I visited a plate fabricator that builds handling gear and sells it by catalogue to foundries and machine shops. They want a rail-fed electric flat transfer cart, 10 t, to carry castings between bays. They expect to sell 100 a year.

**Deck.** 3 m long, at least 1.6 m wide, plain on top, and no higher than 650 mm above the rail. The whole cart must pass a 2.2 m gap between columns. The load stands on 600 x 600 mm or more, its centre within 150 mm of the deck's middle. Each cart is tested with 12.5 t, centred. It must weigh under 2.5 t, because a small crane lifts it for repair.

**Track.** Level, 1,435 mm gauge, 24 kg/m rails flush with the floor, their heads 51 mm wide, with a groove 45 mm wide and 30 mm deep on both sides of each. The two rails are insulated from each other and carry 36 V AC from a 5 kVA floor transformer. The cart may draw about 2 kW. Scrap lies about, so keep 40 mm clear of the floor.

**Duty.** At least 20 m/min, 40 trips of 60 m a day, ten years on one set of wheel bearings. Indoors, dusty, 0 to 40 °C.

**People.** The driver walks alongside with a cordless or a wired handset. Nobody may have to step onto the track to switch it on, stop it, or free it when it is dead. Freeing it must take under 150 N by hand. Emergency stop to EN ISO 13850, within 0.5 m at full load and speed. It must stop by itself at both ends of the track; the shop can fix things to the floor there.

**Money and shop.** They want to build it for 14,000 euros. They cut, fold and weld plate, have a machine shop and buy castings. They can't turn anything over 250 mm across, and they can't grind gear teeth.

---

I start with the worst wheel. I budget 2 t for the cart and set the wheelbase at 1,700 mm; the gauge puts the wheels 1,488 mm apart. With 10 t standing 150 mm off the middle both ways, one wheel takes (0.5 + 150/1,700) x (0.5 + 150/1,488) = 0.35 of it. That is 35 kN, and with its share of the cart 40 kN. The centred 12.5 t test gives 36 kN, so 40 kN rules. I also allow 11 kN of side thrust at a flange when the cart runs askew; that is an estimate.

For pull I take 1.5 per cent rolling resistance on 12 t, 1.8 kN, plus 1.2 kN to start at 0.1 m/s². The drive must give 3 kN.

**A low deck over 300 mm wheels**

A thick plain deck is the simplest frame, but 25 mm plate weighs 1,060 kg before anything holds it up. Wheels overhung outside a narrow frame would load each shaft with 40 kN about 95 mm from its nearest bearing, 3.8 kN m before any side thrust, and would twist the frame too. I choose two box girders, 250 mm wide, with the wheels inside them and a bearing on each side of every wheel. The deck then lies 560 mm above the rail.

Nearly all of the frame is cut from 10 mm S235, so that one plate stock feeds the laser; that serves the cost. At midspan a girder is 330 mm deep with the deck. The off-centre load puts about 59 kN on one girder: 21 kN m on a section modulus of about 1,050 cm³, or 20 MPa.

The deck between the girders is the harder case. Ten tonnes on 600 x 600 mm press with 0.27 MPa. Carried only by cross beams 430 mm apart, a 10 mm plate would see about 240 MPa, over its yield. Three 80 mm ribs cut the clear span to 320 mm and the stress to about 140 MPa. Six folded cross beams, 150 mm deep, carry the ribs. The worst one takes about 62 kN and 15.6 kN m, which gives some 96 MPa at the slot for the middle rib. The beams stand in line with plates inside the girders.

**Wheels that carry the current**

All four wheels touch live rails, and the frame would join them. Insulating the bearing housings would leave the shafts live, and the rear axle would still short the rails. So I insulate each wheel from its own hub. The wheel's disc is clamped between two phenolic collars by six M12 screws in phenolic bushes. At 30 kN a screw, friction holds 180 x 0.15 x 2 = 54 kN against the 40 kN wheel load. If it slips, the collars' spigots carry it at 40,000/(116 x 29) = 12 MPa. Phenolic creeps, so how much of the preload lasts is to be tested.

A sprung copper-graphite brush rubs the back of each wheel through the girder's inner web. Two brushes a side share 85 A; each is good for 60 A.

The wheels are steel castings. They are too big for the lathe, so they are roughed on the mill, hardened, and ground on bore, tread, flange and brush track in one holding. The flange is 24 mm thick and 20 mm deep; with 11 mm of side play it needs 35 mm of the inner groove's 45 mm. On the other side the tread overhangs the rail's head by up to 37 mm, which the outer groove takes.

The shafts run in spherical roller bearings 22214, which forgive a welded frame. The outer one locates; the inner one floats 2 mm each way. With thrust, the worse bearing sees about 60 kN equivalent: (210/60)^(10/3) = 65 million turns. At 250 working days the duty is about 0.64 million a year, so shaft size sets the bearing, not life. The ductile iron housings bolt up against 25 mm seat plates, so the weight presses on the seats and not on the bolts. The wheel units go in from below.

**Driving through 51 mm of clearance**

A geared motor at each rear wheel would need two motors, brakes and controls. One motor on the rear axle costs less and gives enough grip: empty, the rear wheels hold 9.8 x 0.15 = 1.5 kN, and 2 t needs 0.5 kN.

A 36 V, 1.6 kW brushed DC motor turns at 1,500 rpm. For walking pace I need about 57 to 1. In two equal stages the last wheel would have some 129 teeth of module 2.5, 322 mm across on an axle 150 mm above the floor. It would dig in. Three stages, 19:77, 17:61 and 17:67, give 57.3 to 1. The case then has a radius of 99 mm at the axle and clears the floor by 51 mm. A smaller wheel would lower the axle and use that up.

The axle gets 10.2 x 57.3 x 0.91 = 530 N m, or 3.5 kN at the rail against the 3 kN needed, and twice that for seconds. The last pinion's teeth carry 6.3 kN over 50 mm: about 170 MPa in bending, 340 at peak, which case-hardened 16MnCr5 takes: it allows about 600 in teeth loaded both ways. The teeth are hobbed and hardened but not ground, since the shop can't; I accept some backlash and noise. The iron case is split square to the shafts, so each half's bearing seats are bored in one set-up.

The reducer hangs on a 50 mm cross shaft, and a rubber-bushed arm holds it against turning. Rigid flange couplings join this shaft to the wheel shafts. If one wheel took the whole 1,060 N m peak, the 45 mm seats, less their keyseats, would see 64 MPa in torsion. The price is one stiff bar in four bearings: the housings must lie level within 0.05 mm, so a shim is chosen for each foot.

**Stopping it, and freeing it**

A spring-applied 16 N m brake sits on the motor's tail. Through the gears it gives 917 N m, 6.1 kN at the rail, and stops 12 t from 0.41 m/s in about 0.17 m, plus its delay and what the spinning motor adds. A stainless rod runs from the brake's lever to a knob on the right side, 309 mm above the rail. The lever needs 55 N and the return spring 35 N. Nothing latches, so letting go brakes the cart.

Stop buttons sit at two opposite corners. The main switch, reset, handset selector and pendant socket are on the right side, about 470 mm above the rail. A two-channel safety relay opens two contactors and drops the brake. Two roller-lever switches, worked by floor ramps, cut travel at the track's ends. If one fails, 12 t run off the rails, so before release buffers must be fixed to the floor there too, sized for full speed with the motor still pulling.

The folded steel cabinet hangs under the rear end. Its 200 W of heat needs about 54 m³/h of air for an 11 K rise; the filtered fan moves 180 in free air. The 16 mm² power cables are held by rubber-lined cleats and glands, with slack behind the control plate so that it can be drawn off.

**Putting it together**

The frame is welded lying on its deck. The four seats are then milled in one clamping. Wheel units and the complete rear axle are built on the bench and lowered in, then brushes, cabinet and cables follow. To change a rear wheel, the fitter takes off the axle cap and the coupling and housing bolts, slides the unit outward until the spigot is free, and lowers it.

**Against the brief**

- Deck: met, 3,000 x 1,800 mm, plain, 560 mm high. The corner plates make the cart 3,006 mm long, without its bumpers.
- Column gap: met, 1,910 mm over the lifting pins, and 1,933 mm with the release knob drawn out. But 145 mm a side can crush a driver who walks there. No cart may ship until both ends have a pressure-sensitive bumper that trips the safety relay, gives way over the whole stopping distance and, while still pressed, lets the driver back the cart off; that adds length and cost. It can't feel anyone beside the cart, so the driver must let the cart through the gap first.
- 10 t: by calculation about 140 MPa in the deck, 96 in the cross beams and 20 in the girders, against a yield of 235. The welds' fatigue is still to be worked out; the bearing seats and their welds are to be tested.
- 12.5 t: about 175 MPa in the deck, under yield; to be tested.
- Mass: about 2 t, an estimate; to be weighed. The four lifting pins are to be load-tested.
- Gauge and grooves: met. Floor clearance: met, 51 mm.
- Speed: met, 26.2 rpm on 300 mm wheels is 24.7 m/min.
- 36 V: met. At full rating the motor's 1.6 kW and the cabinet's 0.2 kW, plus the motor's own losses, may pass 2 kW; the controller's current limit must be set to suit, by measurement.
- Bearing life: met by calculation, 65 million turns against 6.4 million in ten years.
- Controls beside the track: met on the right side only. The left has just a stop button, so the buyer has yet to say whether the right side is always open to the driver; if not, the left needs the same controls. Handsets: the radio receiver and the pendant's socket are on the cart; the handsets themselves are still to be chosen.
- Freeing force: about 90 N opens the brake; to be tested. Rolling the loaded cart then takes 1.8 kN, so the buyer must be asked what will tow it.
- Stop within 0.5 m, dust and 40 °C: to be tested.
- EN ISO 13850 and end stops: not met until the handsets' holder and the floor ramps and buffers are fitted, then to be tested. The stop buttons are 515 mm above the floor, under the 600 mm that the standard recommends; they must be raised, or their height justified.
- 14,000 euros: not costed; a parts list priced for 100 a year is needed before release. The single drive and the common plate serve it.

I accept one weak spot: the rear axle depends on careful shimming. Two more stay open. An empty cart skids in an emergency stop, as 6.1 kN of braking beats 1.5 kN of grip; its slide and the flats on its treads are to be checked. The loaded frame spreads by about 0.5 mm, an estimate; on the rear axle only the 0.3 mm of end play in each of the two outer bearings can absorb it, so the fitter must push those housings toward their wheels before bolting them down. The spread must be calculated before release, since more than 0.6 mm would load the bearings. A fourth I don't accept: with the wired handset in use the radio one's stop is dead, so that handset must be locked away. The cart must be sold with a lockable holder with a switch, so that the wired handset works only while the radio one is in it. Unplugged, the wired one's stop is dead too, so it must go into the same holder. The model doesn't yet have the bumpers, the floor ramps and buffers or this holder with its switch.

design.py (build123d, millimetres) builds the pieces and their assembly, and ends with product, the parts list, where each made piece names the folder of its shop programs. Its other words: bodies: what moves as one, the first standing still; joins: how the copies of a body hold; joints: a tree, each at 0 in the pose drawn; holds_by: the pair that keeps a setting, or hand, or load; stops: copies that meet at the end of a range; couples: gears, screws, belts and cables; followers: pushed along until they touch; rolls: how it runs on the floor; springs: their two ends; cables: drawn only; order: each copy with the way it comes from, and how far; show: about six seconds of the product at work; along: threaded on before the wire is fixed; carries: the load of its use; yearly: how many are made in a year; spec: the ratings, loads, sizes and flows of such a product; drives: what moves each axis; tools: tool points with their payload; tolerances: datums, sizes and fits that matter, by piece. Part 1 of 4:

FILE: design.py
"""Rail-fed electric flat transfer cart, 10 t: a welded box-girder frame on four insulated wheels, the rear pair driven."""
import math

from build123d import *


# ---- Body. x runs across the rails and y along them; the wheels' flanges reach down to z = 0.
RAIL_Z = 20  # the rail heads
LENGTH, WIDTH, HEIGHT = 3000, 1800, RAIL_Z + 560
PLATE, HEAVY_PLATE = 10, 25
BEND_R = 15
EDGE_BREAK = 0.5  # at 45 degrees, on the cut edges that a hand meets
UNDER_DECK = HEIGHT - PLATE
GIRDER_W = 250
GIRDER_X = WIDTH / 2 - GIRDER_W  # a girder's inboard face
GIRDER_ROOM = GIRDER_W - 2 * PLATE
END_Y = LENGTH / 2 - PLATE
KNEE_Z, FOOT_Z, ARCH_Z = RAIL_Z + 315, RAIL_Z + 95, RAIL_Z + 230
FOOT_OUT, FOOT_IN, ARCH_Y = 1320, 565, 415
WEB_R, FOOT_R = 25, 80
UNDERSIDE = [(END_Y, KNEE_Z), (FOOT_OUT, FOOT_Z), (FOOT_IN, FOOT_Z), (ARCH_Y, ARCH_Z)]
STRIP_INSET = 5  # the bottom strips lie this far inside the webs' edges, for a fillet weld
BEAM_Z = HEIGHT - 160  # underside of end beams and cross beams
LEG_W, LEG_SLANT = 280, 20
END_FLANGE_W = 130
CORNER_H, CORNER_T = 205, 3
WELL = 200  # half the length of a wheel's well
WHEELBASE = 1700
AXLE_Y = WHEELBASE / 2
MIDDLE_Y = 215
WELL_YS = (AXLE_Y - WELL - PLATE / 2, AXLE_Y + WELL + PLATE / 2)
BEAM_YS = (MIDDLE_Y, *WELL_YS)  # cross beams stand in line with the diaphragms
BEAM_FLANGE = 80
RIB_H, RIB_XS, RIB_PLAY = 80, (-325, 0, 325), 0.5
SNIPE, MANHOLE_D = 20, 100  # weld clearance and lightening hole of the diaphragms
CONDUIT_D, CONDUIT_WALL, CONDUIT_L = 40, 2, 1360
CONDUIT_X, CONDUIT_Z, WAY_D, MOTOR_WAY_X, STOP_WAY_Y = 605, HEIGHT - 70, 40.5, -60, 1400  # cable ways
CLEAT_W, CLEAT_T, CLEAT_LINER, CLEAT_BEND, CLEAT_WIDE = 12, 0.8, 1.5, 1.5, 14.4  # rubber-lined P-clips: band, liner, bend of the upper leg, width over the rubber
SIGNAL_CLEAT, BRUSH_CLEAT, PAIR_CLEAT = (6, 11.5, 4, 275), (8, 12.5, 4.7, 281), (15, 14.5, 6.7, 293)  # bundle, its axis to the screw, the liner's straight and arc
BRUSH_CLEAT_Z, LAMP_CLEAT_AT, RIB_Z = HEIGHT - 135, (-1300, CONDUIT_Z + 8), UNDER_DECK - RIB_H / 2
BEAM_CLEAT_XS, BEAM_CLEAT_Z = (-450, -150, 150, 450), HEIGHT - 118
LIFT_Y, LIFT_Z, LIFT_HOLE = 980, HEIGHT - 180, 36
LIFT_PIN = [-PLATE, (LIFT_HOLE - 0.4, 0), (44, 45), (60, 55)]  # a turned outline: where it starts, then (diameter, up to)
STOP_PLATE_L, STOP_PLATE_H, STOP_PLATE_T, STOP_PLATE_Y, STOP_PLATE_Z = 145, 85, 2, 1412, HEIGHT - 55
STOP_AT = (33, 10)  # the button on its plate
STOP_SCREWS = [(x, y) for x in (-64, 64) for y in (-33, 33)]
BUTTON_HOLE, STOP_WINDOW = 22.3, 52
CONTROL_AT, CONTROL_PLATE, CONTROL_WINDOW = (1200, HEIGHT - 90), (240, 140), (200, 100, 15)  # the operator's plate on the right side, clear of the track
CONTROL_SCREWS = [(x, y) for x in (-110, 110) for y in (-60, 60)]
ISOLATOR_AT, RESET_AT, SELECTOR_AT, PENDANT_AT = (-55, 0), (15, 20), (70, 20), (42, -28)  # on that plate
ISOLATOR, ISOLATOR_SCREWS, SOCKET_HOLE = (70, 70, 72), [(-24, -24), (24, 24)], 20.3
PENDANT_SOCKET_H, BRIDGING_PLUG = 14, (22, 1, 8, 28, 36)  # the plug stands in for the pendant's stop while no pendant is connected
GLAND_PITCH = 1.5  # EN 60423
CONTROL_WAY_YS, CONTROL_WAY_ZS = (1110, 1190, 1230, 1270, 1310), (HEIGHT - 90, HEIGHT - 130)  # a gland for each cable of the controls: columns, upper and lower row
RESET_WAY, CONTROL_WAYS = (CONTROL_WAY_YS[3], CONTROL_WAY_ZS[0]), [(CONTROL_WAY_YS[k], z) for k in (0, 1, 2, 4) for z in CONTROL_WAY_ZS]
LAMP_X, LAMP_Y, LAMP_D, LAMP_H = 470, 1420, 100, 75
LAMP_BASE_D, LAMP_FOOT, LAMP_PCD, LAMP_NECK = 136, 6, 120, 16

# ---- Wheel unit. Its own z runs outward from the wheel's middle, its own y up.
GAUGE, SIDE_PLAY = 1435, 11  # between the heads of 24 kg/m rails
TREAD_D, WHEEL_W = 300, 112
FLANGE_D, FLANGE_T, FLANGE_FALL, ROOT_R, TIP_R, WHEEL_EDGE = TREAD_D + 2 * RAIL_Z, 24, 5, 5, 4, 2
AXLE_Z = RAIL_Z + TREAD_D / 2
WHEEL_X = (GAUGE - SIDE_PLAY) / 2 - FLANGE_T + WHEEL_W / 2
RIM_D, DISC_T, WHEEL_BORE, POCKET_R = 226, 30, 128, 2
HUB_D, HUB_L, HUB_BORE, HUB_FLANGE_D, HUB_FLANGE_T = 116, 100, 75, 208, 18
HUB_PCD, HUB_SCREWS, BUSH_D, COLLAR_D, COLLAR_T = 170, 6, 20, 216, 6
COLLAR_Z = DISC_T / 2 + COLLAR_T
HUB = [-HUB_L / 2, (HUB_D, -COLLAR_Z - HUB_FLANGE_T), (HUB_FLANGE_D, -COLLAR_Z), (HUB_D - 0.06, HUB_L / 2)]
COLLAR = [0, (COLLAR_D, COLLAR_T), (WHEEL_BORE - 0.06, COLLAR_Z - 0.5)]
BUSH = [1 - COLLAR_Z, (BUSH_D - 0.4, COLLAR_Z - 1)]  # short and with play, so that it takes no load
BUSH_BORE = 13
WHEEL_BEARING = (70, 125, 31)  # 22214: bore, outside, width
WHEEL_SEAL, SHAFT_SEAL = (80, 100, 10), (60, 80, 8)  # DIN 3760
WHEEL_KEY, AXLE_KEY = (20, 12, 80, 7.5, 4.9), (14, 9, 63, 5.5, 3.8)  # DIN 6885: width, height, length, depth in shaft and in hub
HOUSING_D, HOUSING_W, CENTRE_H, FOOT_L, FOOT_T, FOOT_BOLTS = 160, 54, 90, 244, 24, 204
HOUSING_LIP, HOUSING_SHOULDER, FOOT_SPOT, FOOT_LEAD, CAST_R = 3, 15, 32, 1, 5
SHIM_T, SHIM_INSET = 0.5, 1  # under each foot; cut in 0.3 to 0.7, in steps of 0.05
HOUSING_BORE = [0, (WHEEL_SEAL[0] + 4, HOUSING_LIP), (WHEEL_SEAL[1], HOUSING_SHOULDER), (WHEEL_BEARING[1], HOUSING_W)]
INNER_HOUSING, OUTER_HOUSING = 62, 64  # the outer bearing, under the gussets, locates and takes the flange's thrust; the inner floats 2 mm each way
BEARING_Z = OUTER_HOUSING + HOUSING_SHOULDER
NUT_Z = BEARING_Z + WHEEL_BEARING[2]
NUT_D, NUT_FACE_D, NUT_T, NUT_PITCH, NUT_SLOT_W = 92, 85, 12, 2, 8  # KM14
LOCK_D, LOCK_T, LOCK_TABS, LOCK_TAB_R = 98, 1.5, 17, 31.5  # MB14
TAB_SLOT, TAB_SLOT_Z = (10, 8, 28, 4, 0), NUT_Z + 8  # for the lock washer's inner tab, cut like a keyseat
SHAFT_END, SHOULDER_D, SHOULDER_Z = 125, 88, 58
JOURNAL = WHEEL_BEARING[0] + 0.02  # k6
CROSS_D, COUPLING_BORE, COUPLING_X, COUPLING_L, SHAFT_SHORT = 50, 45, 490, 80, 1
COUPLING_SEAT = COUPLING_BORE + 0.03  # n6 in H6: the coupling halves are pressed on, up to a shoulder
COUPLING_Z, COUPLING_KEY_Z = WHEEL_X - COUPLING_X, 44
SHAFT_MIDDLE = [(70, -NUT_Z + 1), (67, -NUT_Z + 5, "groove"), (JOURNAL, -BEARING_Z), (WHEEL_SEAL[0], -SHOULDER_Z), (SHOULDER_D, -HUB_L / 2),
                (HUB_BORE + 0.06, HUB_L / 2 - 1), (JOURNAL, NUT_Z - 5), (67, NUT_Z - 1, "groove"), (70, SHAFT_END)]
IDLER_SHAFT = [-SHAFT_END, *SHAFT_MIDDLE]
DRIVEN_SHAFT = [-COUPLING_Z + SHAFT_SHORT, (COUPLING_SEAT, -COUPLING_Z + COUPLING_L), (SHAFT_SEAL[0] - 4, -COUPLING_Z + COUPLING_L + 5, "cone"), (SHAFT_SEAL[0], -SHAFT_END), *SHAFT_MIDDLE]
IDLER_KEYS = [(TAB_SLOT, WHEEL_BEARING[0], -TAB_SLOT_Z), (TAB_SLOT, WHEEL_BEARING[0], TAB_SLOT_Z), (WHEEL_KEY, HUB_BORE, 0)]
DRIVEN_KEYS = [*IDLER_KEYS, (AXLE_KEY, COUPLING_BORE, -COUPLING_Z + COUPLING_KEY_Z)]
SPACER = [HUB_L / 2, (SHOULDER_D, SHOULDER_Z), (WHEEL_SEAL[0], BEARING_Z)]
SPACER_BORE = 70.1
COVER_T, COVER_H, COVER_ROOM, COVER_PCD, COVER_SCREWS = 10, 22, (108, 12), 143, 4
LOCATING_SPIGOT, FLOATING_SPIGOT, NIPPLE_R = 7.7, 4, 48
COVER_BODY = [(WHEEL_BEARING[1] - 0.06, 0), (HOUSING_D, COVER_T), (124, COVER_H)]
INNER_COVER, OUTER_COVER = [-FLOATING_SPIGOT, *COVER_BODY], [-LOCATING_SPIGOT, *COVER_BODY]
CAP_D, CAP_HOLE = 80, 84
CAP_THREAD, CAP_PITCH, CAP_ROOM, CAP_FLOOR, CAP_PINS = 48, 1.5, 24, 4, (8, 56, 8)  # pin spanner holes: size, spacing, depth
CAP_Z = OUTER_HOUSING + HOUSING_W + COVER_H
CAP_H = WIDTH / 2 - WHEEL_X - CAP_Z  # flush with the web
CAP = [-10, (CAP_THREAD, -3), (CAP_THREAD - 2.4, 0, "groove"), (CAP_D, CAP_H)]
OUTER_COVER_BORE = [-LOCATING_SPIGOT, COVER_ROOM, (CAP_THREAD, COVER_H)]
INNER_COVER_BORE = [-FLOATING_SPIGOT, COVER_ROOM]
SEAL_COVER_BORE = [-FLOATING_SPIGOT, COVER_ROOM, (SHAFT_SEAL[1], COVER_ROOM[1] + SHAFT_SEAL[2]), (SHAFT_SEAL[0] + 4, COVER_H)]
REGISTER, REGISTER_PLAY, REGISTER_LEAD, TONGUE, TONGUE_L, WINDOW_L, WINDOW_R = 4, 0.2, 0.5, 140, 30, 310, 12
REGISTER_END, REGISTER_R = 132, 9  # it stops short of the outer web, so that cutter and chuck pass it
TAP_RELIEF_R = 20  # in the inner web, over each tapped hole of the seat
SEAT_Z = AXLE_Z + CENTRE_H + SHIM_T - REGISTER
SEAT_TOP = SEAT_Z + HEAVY_PLATE
SEAT_IN, SEAT_OUT = GIRDER_X + PLATE - WHEEL_X, WIDTH / 2 - PLATE - WHEEL_X
SEAT_HOLES = [(x, y) for x in (-INNER_HOUSING - HOUSING_W / 2, OUTER_HOUSING + HOUSING_W / 2) for y in (-FOOT_BOLTS / 2, FOOT_BOLTS / 2)]
GUSSET_W, GUSSET_H, GUSSET_Y = 80, 200, 50

BRUSH_R, BRUSH_D, BRUSH_L, BRUSH_PLAY = 146, 22, 45, 0.2
WHEEL_BACK = GIRDER_X - WHEEL_X + WHEEL_W / 2
HOLDER_HOLE, HOLDER_FLATS, HOLDER_SCREWS, HOLDER_L, HOLDER_T = 40, 48, 62, 45, 10
BRUSH_LIFT = 4  # the brush stands this far out of its holder, and slides back as far against its spring
HOLDER = [WHEEL_BACK + BRUSH_LIFT, (HOLDER_HOLE - 0.6, 0), (80, HOLDER_T), (46, HOLDER_L)]
SPRING_D, SPRING_WIRE = 18, 1.2  # 60 free: 10 N as fitted, 11.6 N pushed back, 6 N after 10 of wear
BRAID_D, BRAID_R = 3, 5  # the lead's two strands of 4 mm2 lie in one loose turn inside the spring, which gives them 12 of slack
TERMINAL_D, TERMINAL_L, TERMINAL_HEAD, TERMINAL_NECK, NECK_PLAY = 8, 22, (20, 3), 3, 0.3  # the braid ends in an M8 stud with a square neck
SPRING_Z = WHEEL_BACK + BRUSH_L
SPRING_L = HOLDER_L - TERMINAL_HEAD[1] - SPRING_Z
BRUSH_CAP, BRUSH_CAP_T, BRUSH_CAP_SCREWS, BRUSH_CAP_THREAD = (50, 28, 6), 4, 34, 14
LUG_Z, LUG_T, CONICAL_WASHER = HOLDER_L + BRUSH_CAP_T, 3, (8.4, 18, 2)  # DIN 6796, drawn pressed flat

# ---- Drive. Its own z lies on the axle and points to the motor
DRIVE_X, DRIVE_TILT = 200, 20
STAGE_1, STAGE_2, STAGE_3 = (1.5, 19, 77), (2, 17, 61), (2.5, 17, 67)  # module, pinion, wheel: 57.3 to 1 in all
PRESSURE_ANGLE, BACKLASH = 20, 0.1
THIRD_X = STAGE_3[0] * (STAGE_3[1] + STAGE_3[2]) / 2
SECOND_X = THIRD_X + STAGE_2[0] * (STAGE_2[1] + STAGE_2[2]) / 2
INPUT_X = SECOND_X + STAGE_1[0] * (STAGE_1[1] + STAGE_1[2]) / 2
PINION_1, PINION_2, PINION_3 = (-61, -37), (-32, 10), (7, 63)  # from, to
GEAR_1, GEAR_2, GEAR_3 = (-59, -39), (-29, 7), (10, 60)
BORE_1, BORE_2, BORE_3 = 25, 35, 72
KEY_1, KEY_2, KEY_3 = (8, 7, 16, 4, 3.3), (10, 8, 28, 5, 3.3), (14, 9, 45, 5.5, 3.8)
SLEEVE_KEY, MOTOR_KEY = (14, 9, 110, 5.5, 3.8), (8, 7, 40, 4, 3.3)
CLIP_1, CLIP_2 = (23.9, 1.2, 3.5), (33, 1.5, 4)  # DIN 471: groove, thickness, width
B6204, B6305, B6008, B61914 = (20, 47, 14), (25, 62, 17), (40, 68, 15), (70, 100, 16)
K5 = 0.012  # oversize of the small bearings' seats
INPUT_SEAL, OUTPUT_SEAL = (38, 55, 7), (68, 90, 10)  # DIN 3760; their tracks are smaller than the bearings' seats, and end in a lead-in cone
ROOM, CASE_R, CASE_WALL, CASE_H, BOSS_H, END_PLAY, DRAFT = 66, 99, 8, 78, 98, 0.4, 1.5
BOSS_ROOT_R, CAST_EDGE_R = 3, 2
OUTPUT_BOSS_D, MOTOR_PAD_D, RIDGE_H, RIDGE_DS = 124, 188, 94, (100, 88)
EAR_R, EAR_D, EAR_H, EAR_SPOT = 108, 24, 24, (15, 22)
EARS = [(x, 0, a) for x in (45, 210) for a in (90, -90)] + [(0, 0, a) for a in (152, -152)] + [(INPUT_X, 0, a) for a in (50, -50)]
DOWEL_EARS, DOWEL_D, DOWEL_L, DOWEL_SLOT = [(0, 0, 180), (INPUT_X, 0, 0)], 8, 24, 9
TORQUE_X, TORQUE_EAR_D, ARM_L, ARM_W, ARM_BUSH = 392, 44, 150, 64, (16, 40, 32)
ARM_EYE = ARM_BUSH[1] - 0.08
PLUGS, PLUG_BOSS_D, PLUG_H = [(-24, 66), (275, 64), (275, -64)], 34, BOSS_H  # drain, level, breather; all three gears dip into the oil
MOTOR_SHAFT, MOTOR_SPIGOT, MOTOR_PCD, MOTOR_FLANGE = (24, 50), (130, 3.5), 165, (200, 12)  # IEC 60072, B5 flange FF165
MOTOR_D, MOTOR_L, MOTOR_BOX_Z, MOTOR_BOX, MOTOR_THREAD = 144, 320, 200, (75, 90, 80), 21  # the terminal box faces forward, clear of the cross beam
MOTOR_SOCKET = (105, 0, MOTOR_BOX_Z - MOTOR_BOX[2] / 2)
POWER_PLUG, SIGNAL_PLUG = (40, 1.5, 16, 46, 70), (12, 1, 10, 20, 45)  # thread, pitch, length of the socket, diameter and length of the plug
INPUT_SHAFT = [-ROOM - B6204[2], (B6204[0] + K5, -ROOM), (24, PINION_1[0]), (STAGE_1[0] * (STAGE_1[1] + 2), PINION_1[1]), (24, 30, "groove"), (46, ROOM), (B6008[0] + K5, 82),
               (INPUT_SEAL[0], 89), (INPUT_SEAL[0] - 3.5, 93, "cone")]
INPUT_BORE = [40, (MOTOR_SHAFT[0] + 0.06, INPUT_SHAFT[-1][1])]
INPUT_KEYWAY, KEYWAY_RELIEF = 50, (33, 6)  # where the keyway ends, and the groove that the slotting tool runs out into
SECOND_SHAFT = [-ROOM - B6204[2], (B6204[0] + K5, -ROOM), (BORE_1 - 0.1, GEAR_1[0] - CLIP_1[1] - 0.2), (CLIP_1[0], GEAR_1[0] - 0.1, "groove"), (BORE_1 + 0.03, GEAR_1[1]), (28.5, PINION_2[0]),
                (STAGE_2[0] * (STAGE_2[1] + 2), PINION_2[1]), (25, ROOM), (B6204[0] + K5, ROOM + B6204[2])]
THIRD_SHAFT = [-ROOM - B6305[2], (B6305[0] + K5, -ROOM), (31, -34), (BORE_2 - 0.1, GEAR_2[0] - CLIP_2[1] - 0.2), (CLIP_2[0], GEAR_2[0] - 0.1, "groove"), (BORE_2 + 0.04, PINION_3[0]),
               (STAGE_3[0] * (STAGE_3[1] + 2), PINION_3[1]), (34, ROOM), (B6305[0] + K5, ROOM + B6305[2])]
SLEEVE_END = 104
SLEEVE_TIP, SLEEVE_SEAT = OUTPUT_SEAL[0] - 4.5, ROOM + B61914[2] + 1
SLEEVE = [-SLEEVE_END, (SLEEVE_TIP, -BOSS_H, "cone"), (OUTPUT_SEAL[0], -SLEEVE_SEAT), (B61914[0] + 0.02, -ROOM), (78, GEAR_3[0]), (BORE_3 + 0.04, GEAR_3[1] - 0.5),
          (B61914[0] + 0.02, SLEEVE_SEAT), (OUTPUT_SEAL[0], BOSS_H), (SLEEVE_TIP, SLEEVE_END, "cone")]
GEAR_SPACER, GEAR_SPACER_BORE = [GEAR_3[1], (79, ROOM)], 70.1
INPUT_SEAL_Z, OUTPUT_SEAL_Z, MOTOR_REGISTER_Z = 90, BOSS_H - 1, 94  # the seals are pressed in from outside, to the drift's stop
COUPLING_T, COUPLING_PCD, COUPLING_BOLTS, SET_SCREW_Z, SPIGOT_D, SPIGOT_H = 18, 125, 6, 56, 90, 5
CROSS_SLIDE, CROSS_END = CROSS_D - 0.04, COUPLING_X - SPIGOT_H - SHAFT_SHORT
CROSS_SHAFT = [-CROSS_END, (COUPLING_SEAT, COUPLING_L - COUPLING_X), (CROSS_SLIDE, COUPLING_X - COUPLING_L), (COUPLING_SEAT, CROSS_END)]
CROSS_KEYS = [(AXLE_KEY, COUPLING_BORE, COUPLING_KEY_Z - COUPLING_X), (SLEEVE_KEY, CROSS_D, -DRIVE_X), (AXLE_KEY, COUPLING_BORE, COUPLING_X - COUPLING_KEY_Z)]
COUPLING = [0, (160, COUPLING_T), (90, COUPLING_L)]
RECESS = [0, (SPIGOT_D, SPIGOT_H + 0.5), (COUPLING_BORE, COUPLING_L)]
SPIGOT_HALF = [-SPIGOT_H, (SPIGOT_D - 0.03, 0), *COUPLING[1:]]
SET_COLLAR = (CROSS_D, 80, 18, 10)  # DIN 705: bore, outside, width, screw
TORQUE_Y = AXLE_Y - TORQUE_X * math.cos(math.radians(DRIVE_TILT))
TORQUE_Z = AXLE_Z + TORQUE_X * math.sin(math.radians(DRIVE_TILT)) + ARM_L
BRAKE_D, BRAKE_L, BRAKE_PCD, BRAKE_DISC, BRAKE_PLATE, BRAKE_GAP, BRAKE_HUB, BRAKE_BORE = 128, 48.4, 112, 9, 7, 0.2, (34, 20), 20
BRAKE_MIDDLE, BRAKE_SOCKET, YOKE_W, RELEASE_SWITCH = 32, BRAKE_D / 2 + 4, 14, (15, 28)
RELEASE_L, RELEASE_EYE, RELEASE_SWING = 210, (14, 26, 8), 8  # the hand release points forward and ends in an eye: bore, outside, thickness

# ---- Brake release
# Nothing latches: the brake is free only while the knob is held out, with about 90 N, by someone who stands beside the track.
ROD_Y = round(AXLE_Y - (INPUT_X + RELEASE_L - 1) * math.cos(math.radians(DRIVE_TILT)))
ROD_Z = round(AXLE_Z + (INPUT_X + RELEASE_L - 1) * math.sin(math.radians(DRIVE_TILT)))
ROD_D, ROD_L, ROD_THREAD, ROD_STROKE, LOST_MOTION = 10, 1200, 30, 30, 2  # the rod's nut sets the lost motion, so that the lever lies free at rest
ROD_WASHER, ROD_COLLAR, JAM_NUT_H, KNOB_D, KNOB_H, KNOB_INSERT, KNOB_THREAD = (10.5, 20, 2), (ROD_D, 20, 10, 5), 5, 40, 37, (14, 16.5), 15  # ISO 7089, DIN 705, ISO 4035, DIN 319
GUIDE_D, GUIDE_WALL, GUIDE_HOLE, GUIDE_IN, GUIDE_OUT = 15, 2, 15.5, GIRDER_X - 50, WIDTH / 2 + 6
GUIDE_WAY = (ROD_Y, ROD_Z + (GUIDE_HOLE - GUIDE_D) / 2)
KNOB_X, COLLAR_X = GUIDE_OUT + JAM_NUT_H, GUIDE_IN - ROD_STROKE  # jam nut and collar stop on the guide's ends
ROD_END = KNOB_X + KNOB_THREAD - 1
ROD_WASHER_X = DRIVE_X - BOSS_H - MOTOR_L - BRAKE_MIDDLE - RELEASE_EYE[2] / 2 - LOST_MOTION - ROD_WASHER[2]
RETURN_D, RETURN_WIRE, RETURN_COILS, RETURN_FREE, RETURN_L = 20, 1.5, 12, 110, GIRDER_X - COLLAR_X  # 17 N at rest, 35 N drawn

# ---- Cabinet. Its own z runs from the back wall to the cover
BOX_W, BOX_H, BOX_D, SHEET, SHEET_R, RIM, GASKET_T, GASKET_FREE = 860, 260, 190, 2, 2, 24, 2, 3
BOX_X, BOX_Y, BOX_Z, SEAM, CLINCH_HOLE = 50, 1160, RAIL_Z + 240, 0.3, 8.75  # off the middle, so that the cover comes off past the lamp
HANGER, HANGER_T, HANGER_Z, HANGER_SCREW_X = 60, 8, RAIL_Z + 100, 285
BOX_SCREWS = [(BOX_X + s * HANGER_SCREW_X, y) for s in (-1, 1) for y in (-105, 105)]
RIM_PITCH, RIM_OUT, GASKET_STOP_D = 200, 14, 10
RIM_SCREWS = [(k * RIM_PITCH, s * (BOX_H / 2 + RIM_OUT)) for k in range(-2, 3) for s in (-1, 1)] + [(s * (BOX_W / 2 + RIM_OUT), 0) for s in (-1, 1)]
PANEL_W, PANEL_H, PANEL_T = 820, 236, 8
PANEL_STUDS = [(x, y) for x in (-398, 398) for y in (-103, 103)]
PANEL_Z, FOOT = SHEET + PANEL_T, 5
# place on the mounting plate, then width, height and depth of the body. The air passes the controls first and the heat sink last
FUSE, HEAT_SINK, PRECHARGE = ((-335, 70), (80, 34, 27)), ((-330, -32), (100, 120, 70)), ((-165, 101), (66, 28, 26))
RECTIFIER = (HEAT_SINK[0], (66, 54, 27))
CHARGER, CONTACTOR = (((x, 55), (70, 55, 72)) for x in (-205, -100))
CAPACITORS = [((x, y), (66, 66, 105)) for x in (-181, -83) for y in (-9, -79)]
CONTROLLER, CHOPPER, CONVERTER = ((40, 60), (130, 100, 52)), ((22, -70), (80, 60, 45)), ((122, -55), (56, 80, 30))
SAFETY_RELAY, RECEIVER = ((150, 62), (23, 100, 115)), ((255, 75), (100, 44, 30))
DEVICES = (FUSE, HEAT_SINK, PRECHARGE, CHARGER, CONTACTOR, *CAPACITORS, CONTROLLER, CHOPPER, CONVERTER, SAFETY_RELAY, RECEIVER)
STUD_H, SINK_BASE, SINK_CHANNELS = 8, 10, 12
FUSE_STUDS, RECTIFIER_STUDS, PAIR_STUDS = [(-25, 0), (25, 0)], [(-22, 11), (-22, -11), (22, 11), (22, -11)], [(-18, 0), (18, 0)]
CAPACITOR_STUDS, CONTROLLER_STUDS = [(-14, 0), (14, 0)], [(-48, -30), (-18, -30), (30, 20), (-12, 20)]
BOARD_AT, BOARD_W, BOARD_H, BOARD_T, STANDOFF = (278, -27), 220, 130, 1.6, 10
SOCKET_H = 12
BOARD_HOLES = [(x, y) for x in (-102, -34, 34, 102) for y in (-40, 40)]
SOCKETS = {"right stop": (-90, 54), "right limit": (-68, 54), "right lamp": (-45, 54), "reset": (-25, 54), "brake": (-1, 54), "left lamp": (25, 54), "left limit": (50, 54), "left stop": (73, 54), "fan": (91, 54),
           "supply": (-92, -53), "charging contactor": (-75, -53), "main contactor": (-55, -53), "controller": (-34, -53), "safety relay": (-4, -53), "pendant": (29, -53), "selector": (58, -53), "radio": (86, -53)}
SUPPLY_GLANDS = [(FUSE[0][0] + FUSE_STUDS[0][0], 78), (-385, 150)]  # x and z on the roof
MOTOR_GLANDS = [(CONTROLLER[0][0] + x, 112) for x, _ in CONTROLLER_STUDS[2:]]
STATION_GLANDS = {"selector": (265, 128), "pendant": (235, 160)}
SIGNAL_GLANDS = {"right stop": (190, 160), "right limit": (205, 62), "right lamp": (228, 92), "reset": (210, 128), "brake": (275, 62), "left lamp": (303, 150), "left limit": (328, 62), "left stop": (351, 100)}
LARGE_GLANDS = [*SUPPLY_GLANDS, *MOTOR_GLANDS, *STATION_GLANDS.values()]
VENT_AT, AERIAL_AT, AERIAL_HOLE = (-30, 85), (90, 110), 12.3  # y and z on a side wall
FAN_W, FAN_T, VENT_D, FILTER_W, FILTER_T = 120, 38, 116, 125, 10
FAN_SCREWS = [(x, y) for x in (-52.5, 52.5) for y in (-52.5, 52.5)]
LIMIT_Y, LIMIT_Z, LIMIT_T, LIMIT_TOP, LIMIT_PIVOT, LIMIT_LEVER = 34, RAIL_Z + 125, 36, 76, -23, 38
LIMIT_SCREWS = [(x, y) for x in (-15, 15) for y in (0, 60)]  # EN 50041

COARSE = {3: 0.5, 5: 0.8, 6: 1, 8: 1.25, 10: 1.5, 12: 1.75, 16: 2}
CLEAR = {3: 3.2, 4: 4.5, 5: 5.5, 6: 6.6, 8: 9, 10: 11, 12: 13.5, 16: 17.5}
UP = (Align.CENTER, Align.CENTER, Align.MIN)
DOWN = (Align.CENTER, Align.CENTER, Align.MAX)


# ---- Sketches and features that several pieces share
def stepped(outline, edge=1.0, inside=False, stock=None, open_ends=(True, True)):
    """(radius, z) along a turned outline, its free edges chamfered. stock: {diameter: extra metal a side}."""
    start, *steps = outline
    sign, points = -1 if inside else 1, []
    for k, (d, to, *kind) in enumerate(steps):
        if kind == ["cone"]:  # it rises from d to its larger neighbour
            way = 1 if k + 1 < len(steps) and steps[k + 1][0] > d else -1
            (tip, root), wide = (start, to)[::way], steps[k + way][0]
            extra = (stock or {}).get(wide, 0)
            points += [(d / 2, tip), *[(wide / 2 + extra, root + (root - tip) * 2 * extra / (wide - d))] * bool(extra)][::way]
            start = to
            continue
        extra = (stock or {}).get(d, 0)
        r = d / 2 + sign * extra
        for z, way, j in ((start, 1, k - 1), (to, -1, k + 1)):
            if 0 <= j < len(steps):
                drop = sign * (d - steps[j][0]) / 2
                size = min(edge, drop / 2) if drop > 1.2 and len(steps[j]) == 2 else 0
            else:
                size = edge * open_ends[j > 0]
            size += extra * bool(size)
            points += [(r - sign * size, z), (r, z + way * size)][::way] if size else [(r, z)]
        start = to
    return points


def section(outline, edge=1.0, **how):
    """Half the section of a turned outline, from the axis out."""
    points = stepped(outline, edge, **how)
    with BuildSketch(Plane.XZ) as half:
        Polygon((0, points[0][1]), *points, (0, points[-1][1]), align=None)
    return half.sketch


def through(outline, d):
    """A plain bore from end to end of a turned outline."""
    return [outline[0], (d, outline[-1][1])]


def circle_of(pcd, count, first=0):
    return [(pcd / 2 * math.cos(a), pcd / 2 * math.sin(a)) for a in (math.radians(first + 360 * k / count) for k in range(count))]


def blind_thread(d, depth):
    """A tapped hole going down from z = 0, its core drilled three pitches further."""
    with BuildPart() as hole:
        Cylinder(d / 2, depth, align=DOWN)
        Cylinder(round(d - COARSE[d] + 0.01, 1) / 2, depth + 3 * COARSE[d], align=DOWN)
    return hole.part


def keyseat(key, d, z, side=1):
    """The floor of a shaft's keyseat, which looks along x."""
    with BuildSketch(Plane((side * (d / 2 - key[3]), 0, z), (0, 0, 1), (side, 0, 0))) as floor:
        SlotOverall(key[2], key[0])
    return floor.sketch


def keyway(key, d, z):
    """The section of a hub's keyway, which lies toward +x."""
    with BuildSketch(Plane.XY.offset(z)) as slot:
        Rectangle(d / 2 + key[4], key[0], align=(Align.MIN, Align.CENTER))
    return slot.sketch


def tooth_gaps(module, teeth, z):
    """The gaps between involute teeth, with a tooth on +x."""
    pitch, alpha = module * teeth / 2, math.radians(PRESSURE_ANGLE)
    base, root, out = pitch * math.cos(alpha), pitch - 1.25 * module, pitch + 1.1 * module
    involute = lambda r: math.tan(math.acos(min(base / r, 1))) - math.acos(min(base / r, 1))
    half = lambda r: (math.pi * module + 2 * BACKLASH) / (4 * pitch) - involute(pitch) + involute(r)
    at = lambda r, a: (r * math.cos(a), r * math.sin(a))
    form = max(base, root + 0.4 * module)
    flank = [at(r, half(r)) for r in (form + (out - form) * f for f in (0, 0.12, 0.35, 0.65, 1))]
    floor = half(form) - 0.42 * module / root
    with BuildSketch() as gap:
        with BuildLine():
            Spline(*flank)
            ThreePointArc(at(root, floor), at(root + 0.14 * module, half(form) - 0.14 * module / root), flank[0])
            mirror(about=Plane.XZ)
            Line(at(root, floor), at(root, -floor))
            Polyline(flank[-1], (out, 0), (flank[-1][0], -flank[-1][1]))
        make_face()
    with BuildSketch(Plane.XY.offset(z)) as gaps:
        with PolarLocations(0, teeth, 180 / teeth):
            add(gap.sketch)
    return gaps.sketch


def parallel(points, by):
    """A line of straights, moved to its right."""
    ways = [(Vector(b) - Vector(a)).normalized() for a, b in zip(points, points[1:])]
    rights = [Vector(w.Y, -w.X) for w in ways]
    shifts = [rights[0], *((p + q) / (1 + p.dot(q)) for p, q in zip(rights, rights[1:])), rights[-1]]
    return [(p[0] + by * s.X, p[1] + by * s.Y) for p, s in zip(points, shifts)]


def folded(middle, thickness, radius, plane=Plane.XY):
    """The section of a plate folded along that middle line."""
    left, right = parallel(middle, -thickness / 2), parallel(middle, thickness / 2)
    with BuildSketch(plane) as band:
        Polygon(*right, *left[::-1], align=None)
        for k in range(1, len(middle) - 1):
            to_left = (Vector(middle[k]) - Vector(middle[k - 1])).cross(Vector(middle[k + 1]) - Vector(middle[k])).Z > 0
            for corner, r in ((left[k], radius + thickness * (not to_left)), (right[k], radius + thickness * to_left)):
                fillet(band.vertices().sort_by_distance(corner)[0], r)
    return band.sketch


# ---- Frame: plates lie flat in their own x and y
END_STRIP = parallel([(END_Y - 3, KNEE_Z - 4), UNDERSIDE[1], (AXLE_Y + WELL, FOOT_Z)], STRIP_INSET + PLATE / 2)
MIDDLE_STRIP = parallel([(AXLE_Y - WELL, FOOT_Z), *UNDERSIDE[2:], *[(-y, z) for y, z in UNDERSIDE[:1:-1]], (WELL - AXLE_Y, FOOT_Z)], STRIP_INSET + PLATE / 2)
BEAM_SECTION = [(0, UNDER_DECK), (0, BEAM_Z + PLATE / 2), (PLATE / 2 - BEAM_FLANGE, BEAM_Z + PLATE / 2)]
BEAM_WAYS = [(x, CONDUIT_Z) for x in (-CONDUIT_X, MOTOR_WAY_X, CONDUIT_X)]
WEB_STOP_SCREWS = [(STOP_PLATE_Y + x, STOP_PLATE_Z + y) for x, y in STOP_SCREWS]
WEB_CONTROL_SCREWS = [(CONTROL_AT[0] + x, CONTROL_AT[1] + y) for x, y in CONTROL_SCREWS]
WEB_BRUSH_SCREWS = [(y + s * HOLDER_SCREWS / 2, AXLE_Z + BRUSH_R) for y in (-AXLE_Y, AXLE_Y) for s in (-1, 1)]
WEB_CLEAT_SCREWS = [(y + BRUSH_CLEAT[1], BRUSH_CLEAT_Z) for y in (-AXLE_Y, AXLE_Y)]
WEB_THREADS = [*((at, 5) for at in WEB_CLEAT_SCREWS), *((at, 6) for at in WEB_BRUSH_SCREWS), ((STOP_WAY_Y, CONDUIT_Z), 16)]  # place and size
RIGHT_WEB_THREADS = [((LAMP_CLEAT_AT[0], LAMP_CLEAT_AT[1] + SIGNAL_CLEAT[1]), 5), (RESET_WAY, 16), *((at, 20) for at in CONTROL_WAYS)]
BEAM_CLEAT_SCREWS, RIB_CLEAT_YS = [(x, BEAM_CLEAT_Z + PAIR_CLEAT[1]) for x in BEAM_CLEAT_XS], (-AXLE_Y, AXLE_Y)
LAMP_SCREWS = circle_of(LAMP_PCD, 2)
FLANGE_LAMP = (-LAMP_X, LAMP_Y - END_Y + END_FLANGE_W / 2)


def web_outline():
    with BuildSketch() as web:
        Polygon((-END_Y, UNDER_DECK), *[(-y, z) for y, z in UNDERSIDE], *UNDERSIDE[::-1], (END_Y, UNDER_DECK), align=None)
        fillet([v for v in web.vertices() if round(abs(v.X)) in (FOOT_OUT, ARCH_Y)], WEB_R)
        fillet([v for v in web.vertices() if round(abs(v.X)) == FOOT_IN], FOOT_R)
    return web.sketch


def free_edges(plate):
    """The outline of an upright plate on both its faces, less its seam with the deck."""
    return ShapeList(edge for side in (0, -1) for edge in plate.faces().sort_by(Axis.Z)[side].outer_wire().edges() if edge.center().Y < UNDER_DECK - 1)


def lower_edges(web):
    return free_edges(web).filter_by_position(Axis.X, 1 - END_Y, END_Y - 1)


def cap_holes(face):
    return [hole for hole in face.inner_wires() if round(hole.bounding_box().size.X) == CAP_HOLE]


def well_ends(strip):
    """The lower edges of a bottom strip's ends at the wheels' wells."""
    return [edge for edge in strip.edges().filter_by(Axis.Z).group_by(Axis.Y)[0] if abs(round(abs(edge.center().X)) - AXLE_Y) == WELL]


def make_deck():
    with BuildPart() as deck:
        with BuildSketch():
            RectangleRounded(WIDTH, LENGTH, 2)
        extrude(amount=PLATE)
        chamfer(deck.edges().group_by(Axis.Z)[-1], EDGE_BREAK)
    return deck.part


def make_outer_web():
    with BuildPart() as web:
        extrude(web_outline(), PLATE, dir=(0, 0, 1))
        with Locations((-AXLE_Y, AXLE_Z), (AXLE_Y, AXLE_Z)):
            Hole(CAP_HOLE / 2)
        with Locations((-LIFT_Y, LIFT_Z), (LIFT_Y, LIFT_Z)):
            Hole(LIFT_HOLE / 2)
        with Locations((STOP_PLATE_Y + STOP_AT[0], STOP_PLATE_Z + STOP_AT[1] - 1)):
            Hole(STOP_WINDOW / 2)
        with Locations(*WEB_STOP_SCREWS):
            Hole(5 / 2)
        chamfer(lower_edges(web), EDGE_BREAK)
        chamfer([edge for hole in cap_holes(web.faces().sort_by(Axis.Z)[-1]) for edge in hole.edges()], EDGE_BREAK)
    return web.part


def make_right_outer_web():  # with a window for the operator's controls and a hole for the brake release
    with BuildPart() as web:
        add(make_outer_web())
        with BuildSketch(), Locations(CONTROL_AT):
            RectangleRounded(*CONTROL_WINDOW)
        extrude(amount=PLATE, mode=Mode.SUBTRACT)
        with Locations(*WEB_CONTROL_SCREWS):
            Hole(5 / 2)
        with Locations(GUIDE_WAY):
            Hole(GUIDE_HOLE / 2)
    return web.part


def make_inner_web():
    with BuildPart() as web:
        extrude(web_outline(), PLATE, dir=(0, 0, 1))
        with Locations((-AXLE_Y, 0), (AXLE_Y, 0)):  # the web bears on the seats' tongues; the wheel units go in from below
            Box(2 * TONGUE + 1, SEAT_TOP, PLATE, align=(Align.CENTER, Align.MIN, Align.MIN), mode=Mode.SUBTRACT)
        with Locations(*[(y + s * FOOT_BOLTS / 2, SEAT_TOP) for y in (-AXLE_Y, AXLE_Y) for s in (-1, 1)]):
            Hole(TAP_RELIEF_R)
        with Locations((-AXLE_Y, AXLE_Z + BRUSH_R), (AXLE_Y, AXLE_Z + BRUSH_R)):
            Hole(HOLDER_HOLE / 2)
        for at, d in WEB_THREADS:
            with Locations(at):
                Hole(d / 2)
        chamfer(lower_edges(web), EDGE_BREAK)
    return web.part


def make_right_inner_web():  # with threads for the glands of the operator's controls and a hole for the brake release
    with BuildPart() as web:
        add(make_inner_web())
        for at, d in (*RIGHT_WEB_THREADS, (GUIDE_WAY, GUIDE_HOLE)):
            with Locations(at):
                Hole(d / 2)
    return web.part


def make_end_plate():
    half = [(WIDTH / 2, UNDER_DECK), (WIDTH / 2, KNEE_Z), (WIDTH / 2 - LEG_W, KNEE_Z), (WIDTH / 2 - LEG_W - LEG_SLANT, BEAM_Z)]
    with BuildPart() as plate:
        with BuildSketch() as outline:
            Polygon(*[(-x, z) for x, z in half], *half[::-1], align=None)
            fillet(outline.vertices().filter_by_position(Axis.X, -GIRDER_X, GIRDER_X), PLATE)
        extrude(amount=PLATE)
        chamfer(free_edges(plate), EDGE_BREAK)
    return plate.part


def make_end_flange():
    with BuildPart() as flange:
        Box(2 * GIRDER_X, END_FLANGE_W, PLATE, align=UP)
        chamfer(flange.edges().filter_by(Axis.X).group_by(Axis.Y)[0], EDGE_BREAK)
        with Locations(FLANGE_LAMP):
            Hole(LAMP_NECK / 2 + 1)
            with Locations(*LAMP_SCREWS):
                Hole(6 / 2)
    return flange.part


def make_corner_plate():
    with BuildPart() as plate:
        with BuildSketch():
            RectangleRounded(LEG_W, CORNER_H, 2)
        extrude(amount=CORNER_T)
    return plate.part


def make_end_strip():
    with BuildPart() as strip:
        extrude(folded(END_STRIP, PLATE, BEND_R), GIRDER_ROOM, dir=(0, 0, 1))
        chamfer(well_ends(strip), EDGE_BREAK)
    return strip.part


def make_middle_strip():
    with BuildPart() as strip:
        extrude(folded(MIDDLE_STRIP, PLATE, BEND_R), GIRDER_ROOM, dir=(0, 0, 1))
        chamfer(well_ends(strip), EDGE_BREAK)
    return strip.part


def diaphragm(web_edge, pierced):
    """A plate across the girder, hanging from y = 0 down to the bottom strip. Its sniped corners vent the cells."""
    high = UNDER_DECK - web_edge - STRIP_INSET - PLATE
    with BuildSketch() as plate:
        Rectangle(GIRDER_ROOM, high, align=(Align.CENTER, Align.MAX))
        chamfer(plate.vertices(), SNIPE)
        if pierced:
            with Locations((0, -high / 2)):
                Circle(MANHOLE_D / 2, mode=Mode.SUBTRACT)
    return plate.sketch


def make_well_diaphragm():
    with BuildPart() as plate:
        extrude(diaphragm(FOOT_Z, False), PLATE)
    return plate.part


def make_middle_diaphragm():
    with BuildPart() as plate:
        extrude(diaphragm(ARCH_Z, True), PLATE)
    return plate.part


def seat_outline():
    with BuildSketch() as seat:
        with Locations((SEAT_OUT, 0)):
            Rectangle(GIRDER_ROOM, 2 * WELL, align=(Align.MAX, Align.CENTER))
            Rectangle(GIRDER_ROOM + PLATE + TONGUE_L, 2 * TONGUE, align=(Align.MAX, Align.CENTER))
        with Locations(((OUTER_HOUSING - INNER_HOUSING) / 2, 0)):
            RectangleRounded(INNER_HOUSING + OUTER_HOUSING, WINDOW_L, WINDOW_R, mode=Mode.SUBTRACT)
    return seat.sketch


def make_bearing_seat():  # one register takes the feet of both housings and keeps them in line
    with BuildPart() as seat:
        extrude(seat_outline(), HEAVY_PLATE)
        with BuildSketch() as register, Locations((REGISTER_END, 0)):
            RectangleRounded(2 * GIRDER_W, FOOT_L + REGISTER_PLAY, REGISTER_R, align=(Align.MAX, Align.CENTER))
        extrude(amount=REGISTER, mode=Mode.SUBTRACT)
        with BuildSketch():
            add(register.sketch)
            offset(amount=REGISTER_LEAD)
        extrude(amount=REGISTER_LEAD, taper=45, mode=Mode.SUBTRACT)
        with Locations(*SEAT_HOLES):
            Hole(16 / 2)
    return seat.part


def make_gusset():
    with BuildPart() as gusset:
        with BuildSketch():
            Polygon((0, SNIPE), (0, GUSSET_H), (-SNIPE, GUSSET_H), (-GUSSET_W, SNIPE), (-GUSSET_W, 0), (-SNIPE, 0), align=None)
        extrude(amount=PLATE)
    return gusset.part


def make_cross_beam():
    with BuildPart() as beam:
        extrude(folded(BEAM_SECTION, PLATE, BEND_R, Plane.YZ), GIRDER_X, both=True)
        chamfer(beam.edges().filter_by(Axis.X).group_by(Axis.Y)[0], EDGE_BREAK)
        with BuildSketch(Plane.XZ):
            with Locations(*[(x, UNDER_DECK) for x in RIB_XS]):
                Rectangle(PLATE + RIB_PLAY, RIB_H, align=(Align.CENTER, Align.MAX))
            with Locations(*BEAM_WAYS):
                Circle(WAY_D / 2)
        extrude(amount=PLATE, both=True, mode=Mode.SUBTRACT)
    return beam.part


def make_rear_cross_beam():  # tapped for the cleats of the left brushes' cables
    with BuildPart() as beam:
        add(make_cross_beam())
        with Locations(Plane.XZ), Locations(*BEAM_CLEAT_SCREWS):
            Cylinder(5 / 2, PLATE, mode=Mode.SUBTRACT)
    return beam.part


def make_deck_rib():  # tapped for a cleat over each axle, so that it goes in either way round
    with BuildPart() as rib:
        Box(PLATE, 2 * END_Y, RIB_H)
        with Locations(Plane.YZ), Locations(*[(y, 0) for y in RIB_CLEAT_YS]):
            Cylinder(5 / 2, PLATE, mode=Mode.SUBTRACT)
    return rib.part


def make_conduit():
    with BuildPart() as tube:
        Cylinder(CONDUIT_D / 2, CONDUIT_L)
        Hole(CONDUIT_D / 2 - CONDUIT_WALL)
    return tube.part


def make_lifting_pin():
    with BuildPart() as pin:
        revolve(section(LIFT_PIN), Axis.Z)
    return pin.part


def make_torque_lug():
    reach, low = WELL_YS[0] - PLATE / 2 - TORQUE_Y, -ARM_W / 2
    with BuildPart() as lug:
        with BuildSketch() as outline:
            Polygon((low, low), (-low, low), (reach, SNIPE), (reach, UNDER_DECK - TORQUE_Z), (low, UNDER_DECK - TORQUE_Z), align=None)
            fillet(outline.vertices().group_by(Axis.Y)[0], SNIPE)
        extrude(amount=HEAVY_PLATE)
        Hole(16 / 2)
    return lug.part


def hanger_holes(right):
    """Places, directions and sizes of a hanger's tapped holes: the cabinet on one leg, the limit switch on the other."""
    across = RIB_XS[-1] - PLATE / 2 - HANGER_SCREW_X
    holes = [((across, 0, BOX_Z + y), (0, 1, 0), 8) for _, y in BOX_SCREWS[:2]] + [((0, LIMIT_Y + y, LIMIT_Z + z), (1, 0, 0), 5) for y, z in LIMIT_SCREWS]
    return holes if right else [((y, x, z), (v, u, 0), d) for (x, y, z), (u, v, _), d in holes]


def hanger_section():
    with BuildSketch() as angle:
        Polygon((0, 0), (HANGER, 0), (HANGER, HANGER_T), (HANGER_T, HANGER_T), (HANGER_T, HANGER), (0, HANGER), align=None)
        chamfer(angle.vertices().sort_by_distance((HANGER_T, HANGER_T))[1:], EDGE_BREAK)
    return angle.sketch


def hanger(right):
    with BuildPart() as angle:
        extrude(Pos(0, 0, HANGER_Z) * hanger_section(), UNDER_DECK - HANGER_Z, dir=(0, 0, 1))
        chamfer(angle.edges().group_by(Axis.Z)[0], EDGE_BREAK)
        for at, way, d in hanger_holes(right):
            with Locations(Plane(at, z_dir=way)):
                Cylinder(d / 2, HANGER_T, align=UP, mode=Mode.SUBTRACT)
    return angle.part


def make_right_hanger():
    return hanger(True)


def make_left_hanger():
    return hanger(False)

def make_stop_plate():
    with BuildPart() as plate:
        with BuildSketch():
            RectangleRounded(STOP_PLATE_L, STOP_PLATE_H, 4)
        extrude(amount=STOP_PLATE_T)
        with Locations(STOP_AT):
            Hole(BUTTON_HOLE / 2)
        with Locations(*STOP_SCREWS):
            Hole(CLEAR[5] / 2)
    return plate.part


def make_control_plate():
    with BuildPart() as plate:
        with BuildSketch():
            RectangleRounded(*CONTROL_PLATE, 4)
        extrude(amount=SHEET)
        with Locations(ISOLATOR_AT, RESET_AT, SELECTOR_AT):
            Hole(BUTTON_HOLE / 2)
        with Locations(PENDANT_AT):
            Hole(SOCKET_HOLE / 2)
        with Locations(*CONTROL_SCREWS, *[(ISOLATOR_AT[0] + x, ISOLATOR_AT[1] + y) for x, y in ISOLATOR_SCREWS]):
            Hole(CLEAR[5] / 2)
    return plate.part


# ---- Wheel unit
HUB_HOLES, COVER_HOLES, COUPLING_HOLES = circle_of(HUB_PCD, HUB_SCREWS, 30), circle_of(COVER_PCD, COVER_SCREWS, 45), circle_of(COUPLING_PCD, COUPLING_BOLTS, 30)


def wheel_section():
    rim, tread, flange, side, root = RIM_D / 2, TREAD_D / 2, FLANGE_D / 2, WHEEL_W / 2, FLANGE_T - WHEEL_W / 2
    with BuildSketch(Plane.XZ) as half:
        Polygon((WHEEL_BORE / 2, -DISC_T / 2), (rim, -DISC_T / 2), (rim, -side), (flange, -side), (flange, root - FLANGE_FALL), (tread, root), (tread, side),
                (rim, side), (rim, DISC_T / 2), (WHEEL_BORE / 2, DISC_T / 2), align=None)
        near = lambda *points: [half.vertices().sort_by_distance(p)[0] for p in points]
        fillet(near((tread, root)), ROOT_R)
        fillet(near((flange, root - FLANGE_FALL)), TIP_R)
        fillet(near((rim, -DISC_T / 2), (rim, DISC_T / 2)), POCKET_R)
        chamfer(near((flange, -side), (tread, side), (rim, -side), (rim, side)), WHEEL_EDGE)
        chamfer(near((WHEEL_BORE / 2, -DISC_T / 2), (WHEEL_BORE / 2, DISC_T / 2)), 1)
    return half.sketch


def make_wheel():  # single flange, for 24 kg/m rail on the 1435 gauge
    with BuildPart() as wheel:
        revolve(wheel_section(), Axis.Z)
        with Locations(*HUB_HOLES):
            Hole(BUSH_D / 2)
    return wheel.part


def make_wheel_hub():
    with BuildPart() as hub:
        revolve(section(HUB), Axis.Z)
        revolve(section(through(HUB, HUB_BORE), inside=True), Axis.Z, mode=Mode.SUBTRACT)
        extrude(keyway(WHEEL_KEY, HUB_BORE, -HUB_L / 2), HUB_L, mode=Mode.SUBTRACT)
        with Locations(*HUB_HOLES):
            Hole(12 / 2)
    return hub.part


def make_insulating_collar():
    with BuildPart() as collar:
        revolve(section(COLLAR, 0.8), Axis.Z)
        revolve(section(through(COLLAR, HUB_D), 0.8, inside=True), Axis.Z, mode=Mode.SUBTRACT)
        with Locations(*HUB_HOLES):
            Hole(BUSH_D / 2)
    return collar.part


def make_insulating_bush():
    with BuildPart() as bush:
        revolve(section(BUSH, 0.5), Axis.Z)
        Hole(BUSH_BORE / 2)
    return bush.part


def make_clamp_ring():
    with BuildPart() as ring:
        Cylinder(HUB_FLANGE_D / 2, PLATE, align=UP)
        Hole(HUB_D / 2 + 0.3)
        with Locations(*HUB_HOLES):
            Hole(CLEAR[12] / 2)
    return ring.part


def make_idler_shaft():  # M70 x 2 at both ends, for KM14 locknuts
    with BuildPart() as shaft:
        revolve(section(IDLER_SHAFT), Axis.Z)
        for key, d, z in IDLER_KEYS:
            extrude(keyseat(key, d, z), key[1], mode=Mode.SUBTRACT)
    return shaft.part


def make_driven_shaft():
    with BuildPart() as shaft:
        revolve(section(DRIVEN_SHAFT), Axis.Z)
        for key, d, z in DRIVEN_KEYS:
            extrude(keyseat(key, d, z), key[1], mode=Mode.SUBTRACT)
    return shaft.part


def make_seal_sleeve():
    with BuildPart() as sleeve:
        revolve(section(SPACER, 0.8), Axis.Z)
        revolve(section(through(SPACER, SPACER_BORE), 0.8, inside=True), Axis.Z, mode=Mode.SUBTRACT)
    return sleeve.part


def housing_outline(stock=0):
    """The casting at its parting, with that much stock on the foot's sole and ends."""
    with BuildSketch() as outline:
        Circle(HOUSING_D / 2)
        Rectangle(HOUSING_D, CENTRE_H, align=(Align.CENTER, Align.MIN))
        with Locations((0, CENTRE_H - FOOT_T - 2)):
            Rectangle(FOOT_L + 2 * stock, FOOT_T + 2 + stock, align=(Align.CENTER, Align.MIN))
        fillet([outline.vertices().sort_by_distance((s * HOUSING_D / 2, CENTRE_H - FOOT_T))[0] for s in (-1, 1)], CAST_R)
    return outline.sketch


def make_bearing_housing():
    with BuildPart() as housing:
        for way in (1, -1):
            extrude(Pos(0, 0, HOUSING_W / 2) * housing_outline(3), way * HOUSING_W / 2, taper=DRAFT)
        with Locations((0, CENTRE_H, 0)):
            Box(FOOT_L, 2 * HOUSING_D, HOUSING_W, align=(Align.CENTER, Align.MAX, Align.MIN), mode=Mode.INTERSECT)
        with BuildSketch(), Locations(*[(s * FOOT_L / 2, CENTRE_H) for s in (-1, 1)]):  # lead-ins for the register
            RegularPolygon(FOOT_LEAD, 4)
        extrude(amount=HOUSING_W, mode=Mode.SUBTRACT)
        revolve(section(HOUSING_BORE, inside=True, open_ends=(False, True), edge=0.6), Axis.Z, mode=Mode.SUBTRACT)
        with Locations(*[(x, y, HOUSING_W) for x, y in COVER_HOLES]):
            add(blind_thread(8, 18), mode=Mode.SUBTRACT)
        with Locations(*[Plane((s * FOOT_BOLTS / 2, CENTRE_H - FOOT_T, HOUSING_W / 2), z_dir=(0, 1, 0)) for s in (-1, 1)]):
            Cylinder(CLEAR[16] / 2, FOOT_T, align=UP, mode=Mode.SUBTRACT)
            Cylinder(FOOT_SPOT / 2, CAST_R, align=DOWN, mode=Mode.SUBTRACT)
    return housing.part


def make_housing_shim():  # chosen from the measured register and housing, so that the bores of an axle lie level within 0.05
    with BuildPart() as shim:
        with BuildSketch():
            RectangleRounded(FOOT_L - 2 * SHIM_INSET, HOUSING_W - 2 * SHIM_INSET, 3)
        extrude(amount=SHIM_T)
        with Locations(*circle_of(FOOT_BOLTS, 2)):
            Hole(CLEAR[16] / 2)
    return shim.part


def bearing_cover(outline, bore, nipple=None):
    with BuildPart() as cover:
        revolve(section(outline), Axis.Z)
        revolve(section(bore, 0.5, inside=True, open_ends=(True, bore[-1][1] == COVER_H)), Axis.Z, mode=Mode.SUBTRACT)
        with Locations(*COVER_HOLES):
            Hole(CLEAR[8] / 2)
        if nipple:
            with Locations(nipple):
                Hole(8 / 2)
    return cover.part


def make_outer_cover():
    return bearing_cover(OUTER_COVER, OUTER_COVER_BORE)


def make_inner_cover():
    return bearing_cover(INNER_COVER, INNER_COVER_BORE, (0, 0))


def make_seal_cover():
    return bearing_cover(INNER_COVER, SEAL_COVER_BORE, (NIPPLE_R, 0))


def make_axle_cap():
    with BuildPart() as cap:
        revolve(section(CAP), Axis.Z)
        with Locations((0, 0, CAP_H)):
            CounterBoreHole(8 / 2, CAP_ROOM / 2, CAP_H - CAP_FLOOR)
            with Locations(*circle_of(CAP_PINS[1], 2)):
                Hole(CAP_PINS[0] / 2, CAP_PINS[2])
                with Locations((0, 0, -CAP_PINS[2])):
                    Cone(0, CAP_PINS[0] / 2, 0.3 * CAP_PINS[0], align=DOWN, mode=Mode.SUBTRACT)
    return cap.part


def make_brush_holder():
    with BuildPart() as holder:
        revolve(section(HOLDER), Axis.Z)
        Box(100, HOLDER_FLATS, 200, mode=Mode.INTERSECT)
        revolve(section(through(HOLDER, BRUSH_D), 0.5, inside=True, open_ends=(False, True)), Axis.Z, mode=Mode.SUBTRACT)
        with Locations(*circle_of(HOLDER_SCREWS, 2)):
            Hole(CLEAR[6] / 2)
        with Locations(*[(x, y, HOLDER_L) for x, y in circle_of(BRUSH_CAP_SCREWS, 2)]):
            add(blind_thread(5, BRUSH_CAP_THREAD), mode=Mode.SUBTRACT)
    return holder.part


def make_brush_cap():  # the terminal's head, this cap, the lug and a conical washer are clamped metal to metal; the square hole keeps the stud from turning
    with BuildPart() as cap:
        with BuildSketch():
            RectangleRounded(*BRUSH_CAP)
            RectangleRounded(TERMINAL_D + NECK_PLAY, TERMINAL_D + NECK_PLAY, NECK_PLAY, mode=Mode.SUBTRACT)
        extrude(amount=BRUSH_CAP_T)
        with Locations(*circle_of(BRUSH_CAP_SCREWS, 2)):
            Hole(CLEAR[5] / 2)
    return cap.part


# ---- Drive
def make_cross_shaft():
    with BuildPart() as shaft:
        revolve(section(CROSS_SHAFT, 0.5), Axis.Z)
        for key, d, z in CROSS_KEYS:
            extrude(keyseat(key, d, z), key[1], mode=Mode.SUBTRACT)
    return shaft.part


def coupling(outline, bore):
    """Half a rigid flange coupling: a spigot centres the halves, and six bolts clamp them."""
    with BuildPart() as half:
        revolve(section(outline), Axis.Z)
        revolve(section(bore, inside=True), Axis.Z, mode=Mode.SUBTRACT)
        extrude(keyway(AXLE_KEY, COUPLING_BORE, outline[0]), COUPLING_L - outline[0], mode=Mode.SUBTRACT)
        with Locations(*COUPLING_HOLES):
            Hole(CLEAR[12] / 2)
        with Locations(Plane.YZ * Pos(0, SET_SCREW_Z)):
            Cylinder(10 / 2, COUPLING_L, align=UP, mode=Mode.SUBTRACT)
    return half.part


def make_coupling_half():  # on the cross shaft, with the recess
    return coupling(COUPLING, RECESS)


def make_spigot_half():  # on the wheel's shaft; with its bolts out, a wheel unit slides outward along its register until the spigot is free
    return coupling(SPIGOT_HALF, through(SPIGOT_HALF, COUPLING_BORE))


def on_ear(ear):
    return (ear[0] + EAR_R * math.cos(math.radians(ear[2])), EAR_R * math.sin(math.radians(ear[2])))


def case_bores(motor_side):
    """Each shaft's place, and its bore from the inside out."""
    seat = lambda bearing: (bearing[1], ROOM + bearing[2] + END_PLAY / 2)
    blind = lambda bearing: [ROOM - 4, seat(bearing), (bearing[1] - 8, ROOM + bearing[2] + 2)]
    output = [ROOM - 4, seat(B61914), (OUTPUT_SEAL[1], BOSS_H)]
    motor = [ROOM - 4, seat(B6008), (INPUT_SEAL[1], BOSS_H)]
    return [(0, output), (THIRD_X, blind(B6305)), (SECOND_X, blind(B6204)), (INPUT_X, motor if motor_side else blind(B6204))]


def seal_mouths(motor_side):
    """Place, diameter and height of the outer mouth of each seal's bore."""
    return [(0, OUTPUT_SEAL[1], BOSS_H), (INPUT_X, INPUT_SEAL[1], MOTOR_REGISTER_Z)][:1 + motor_side]
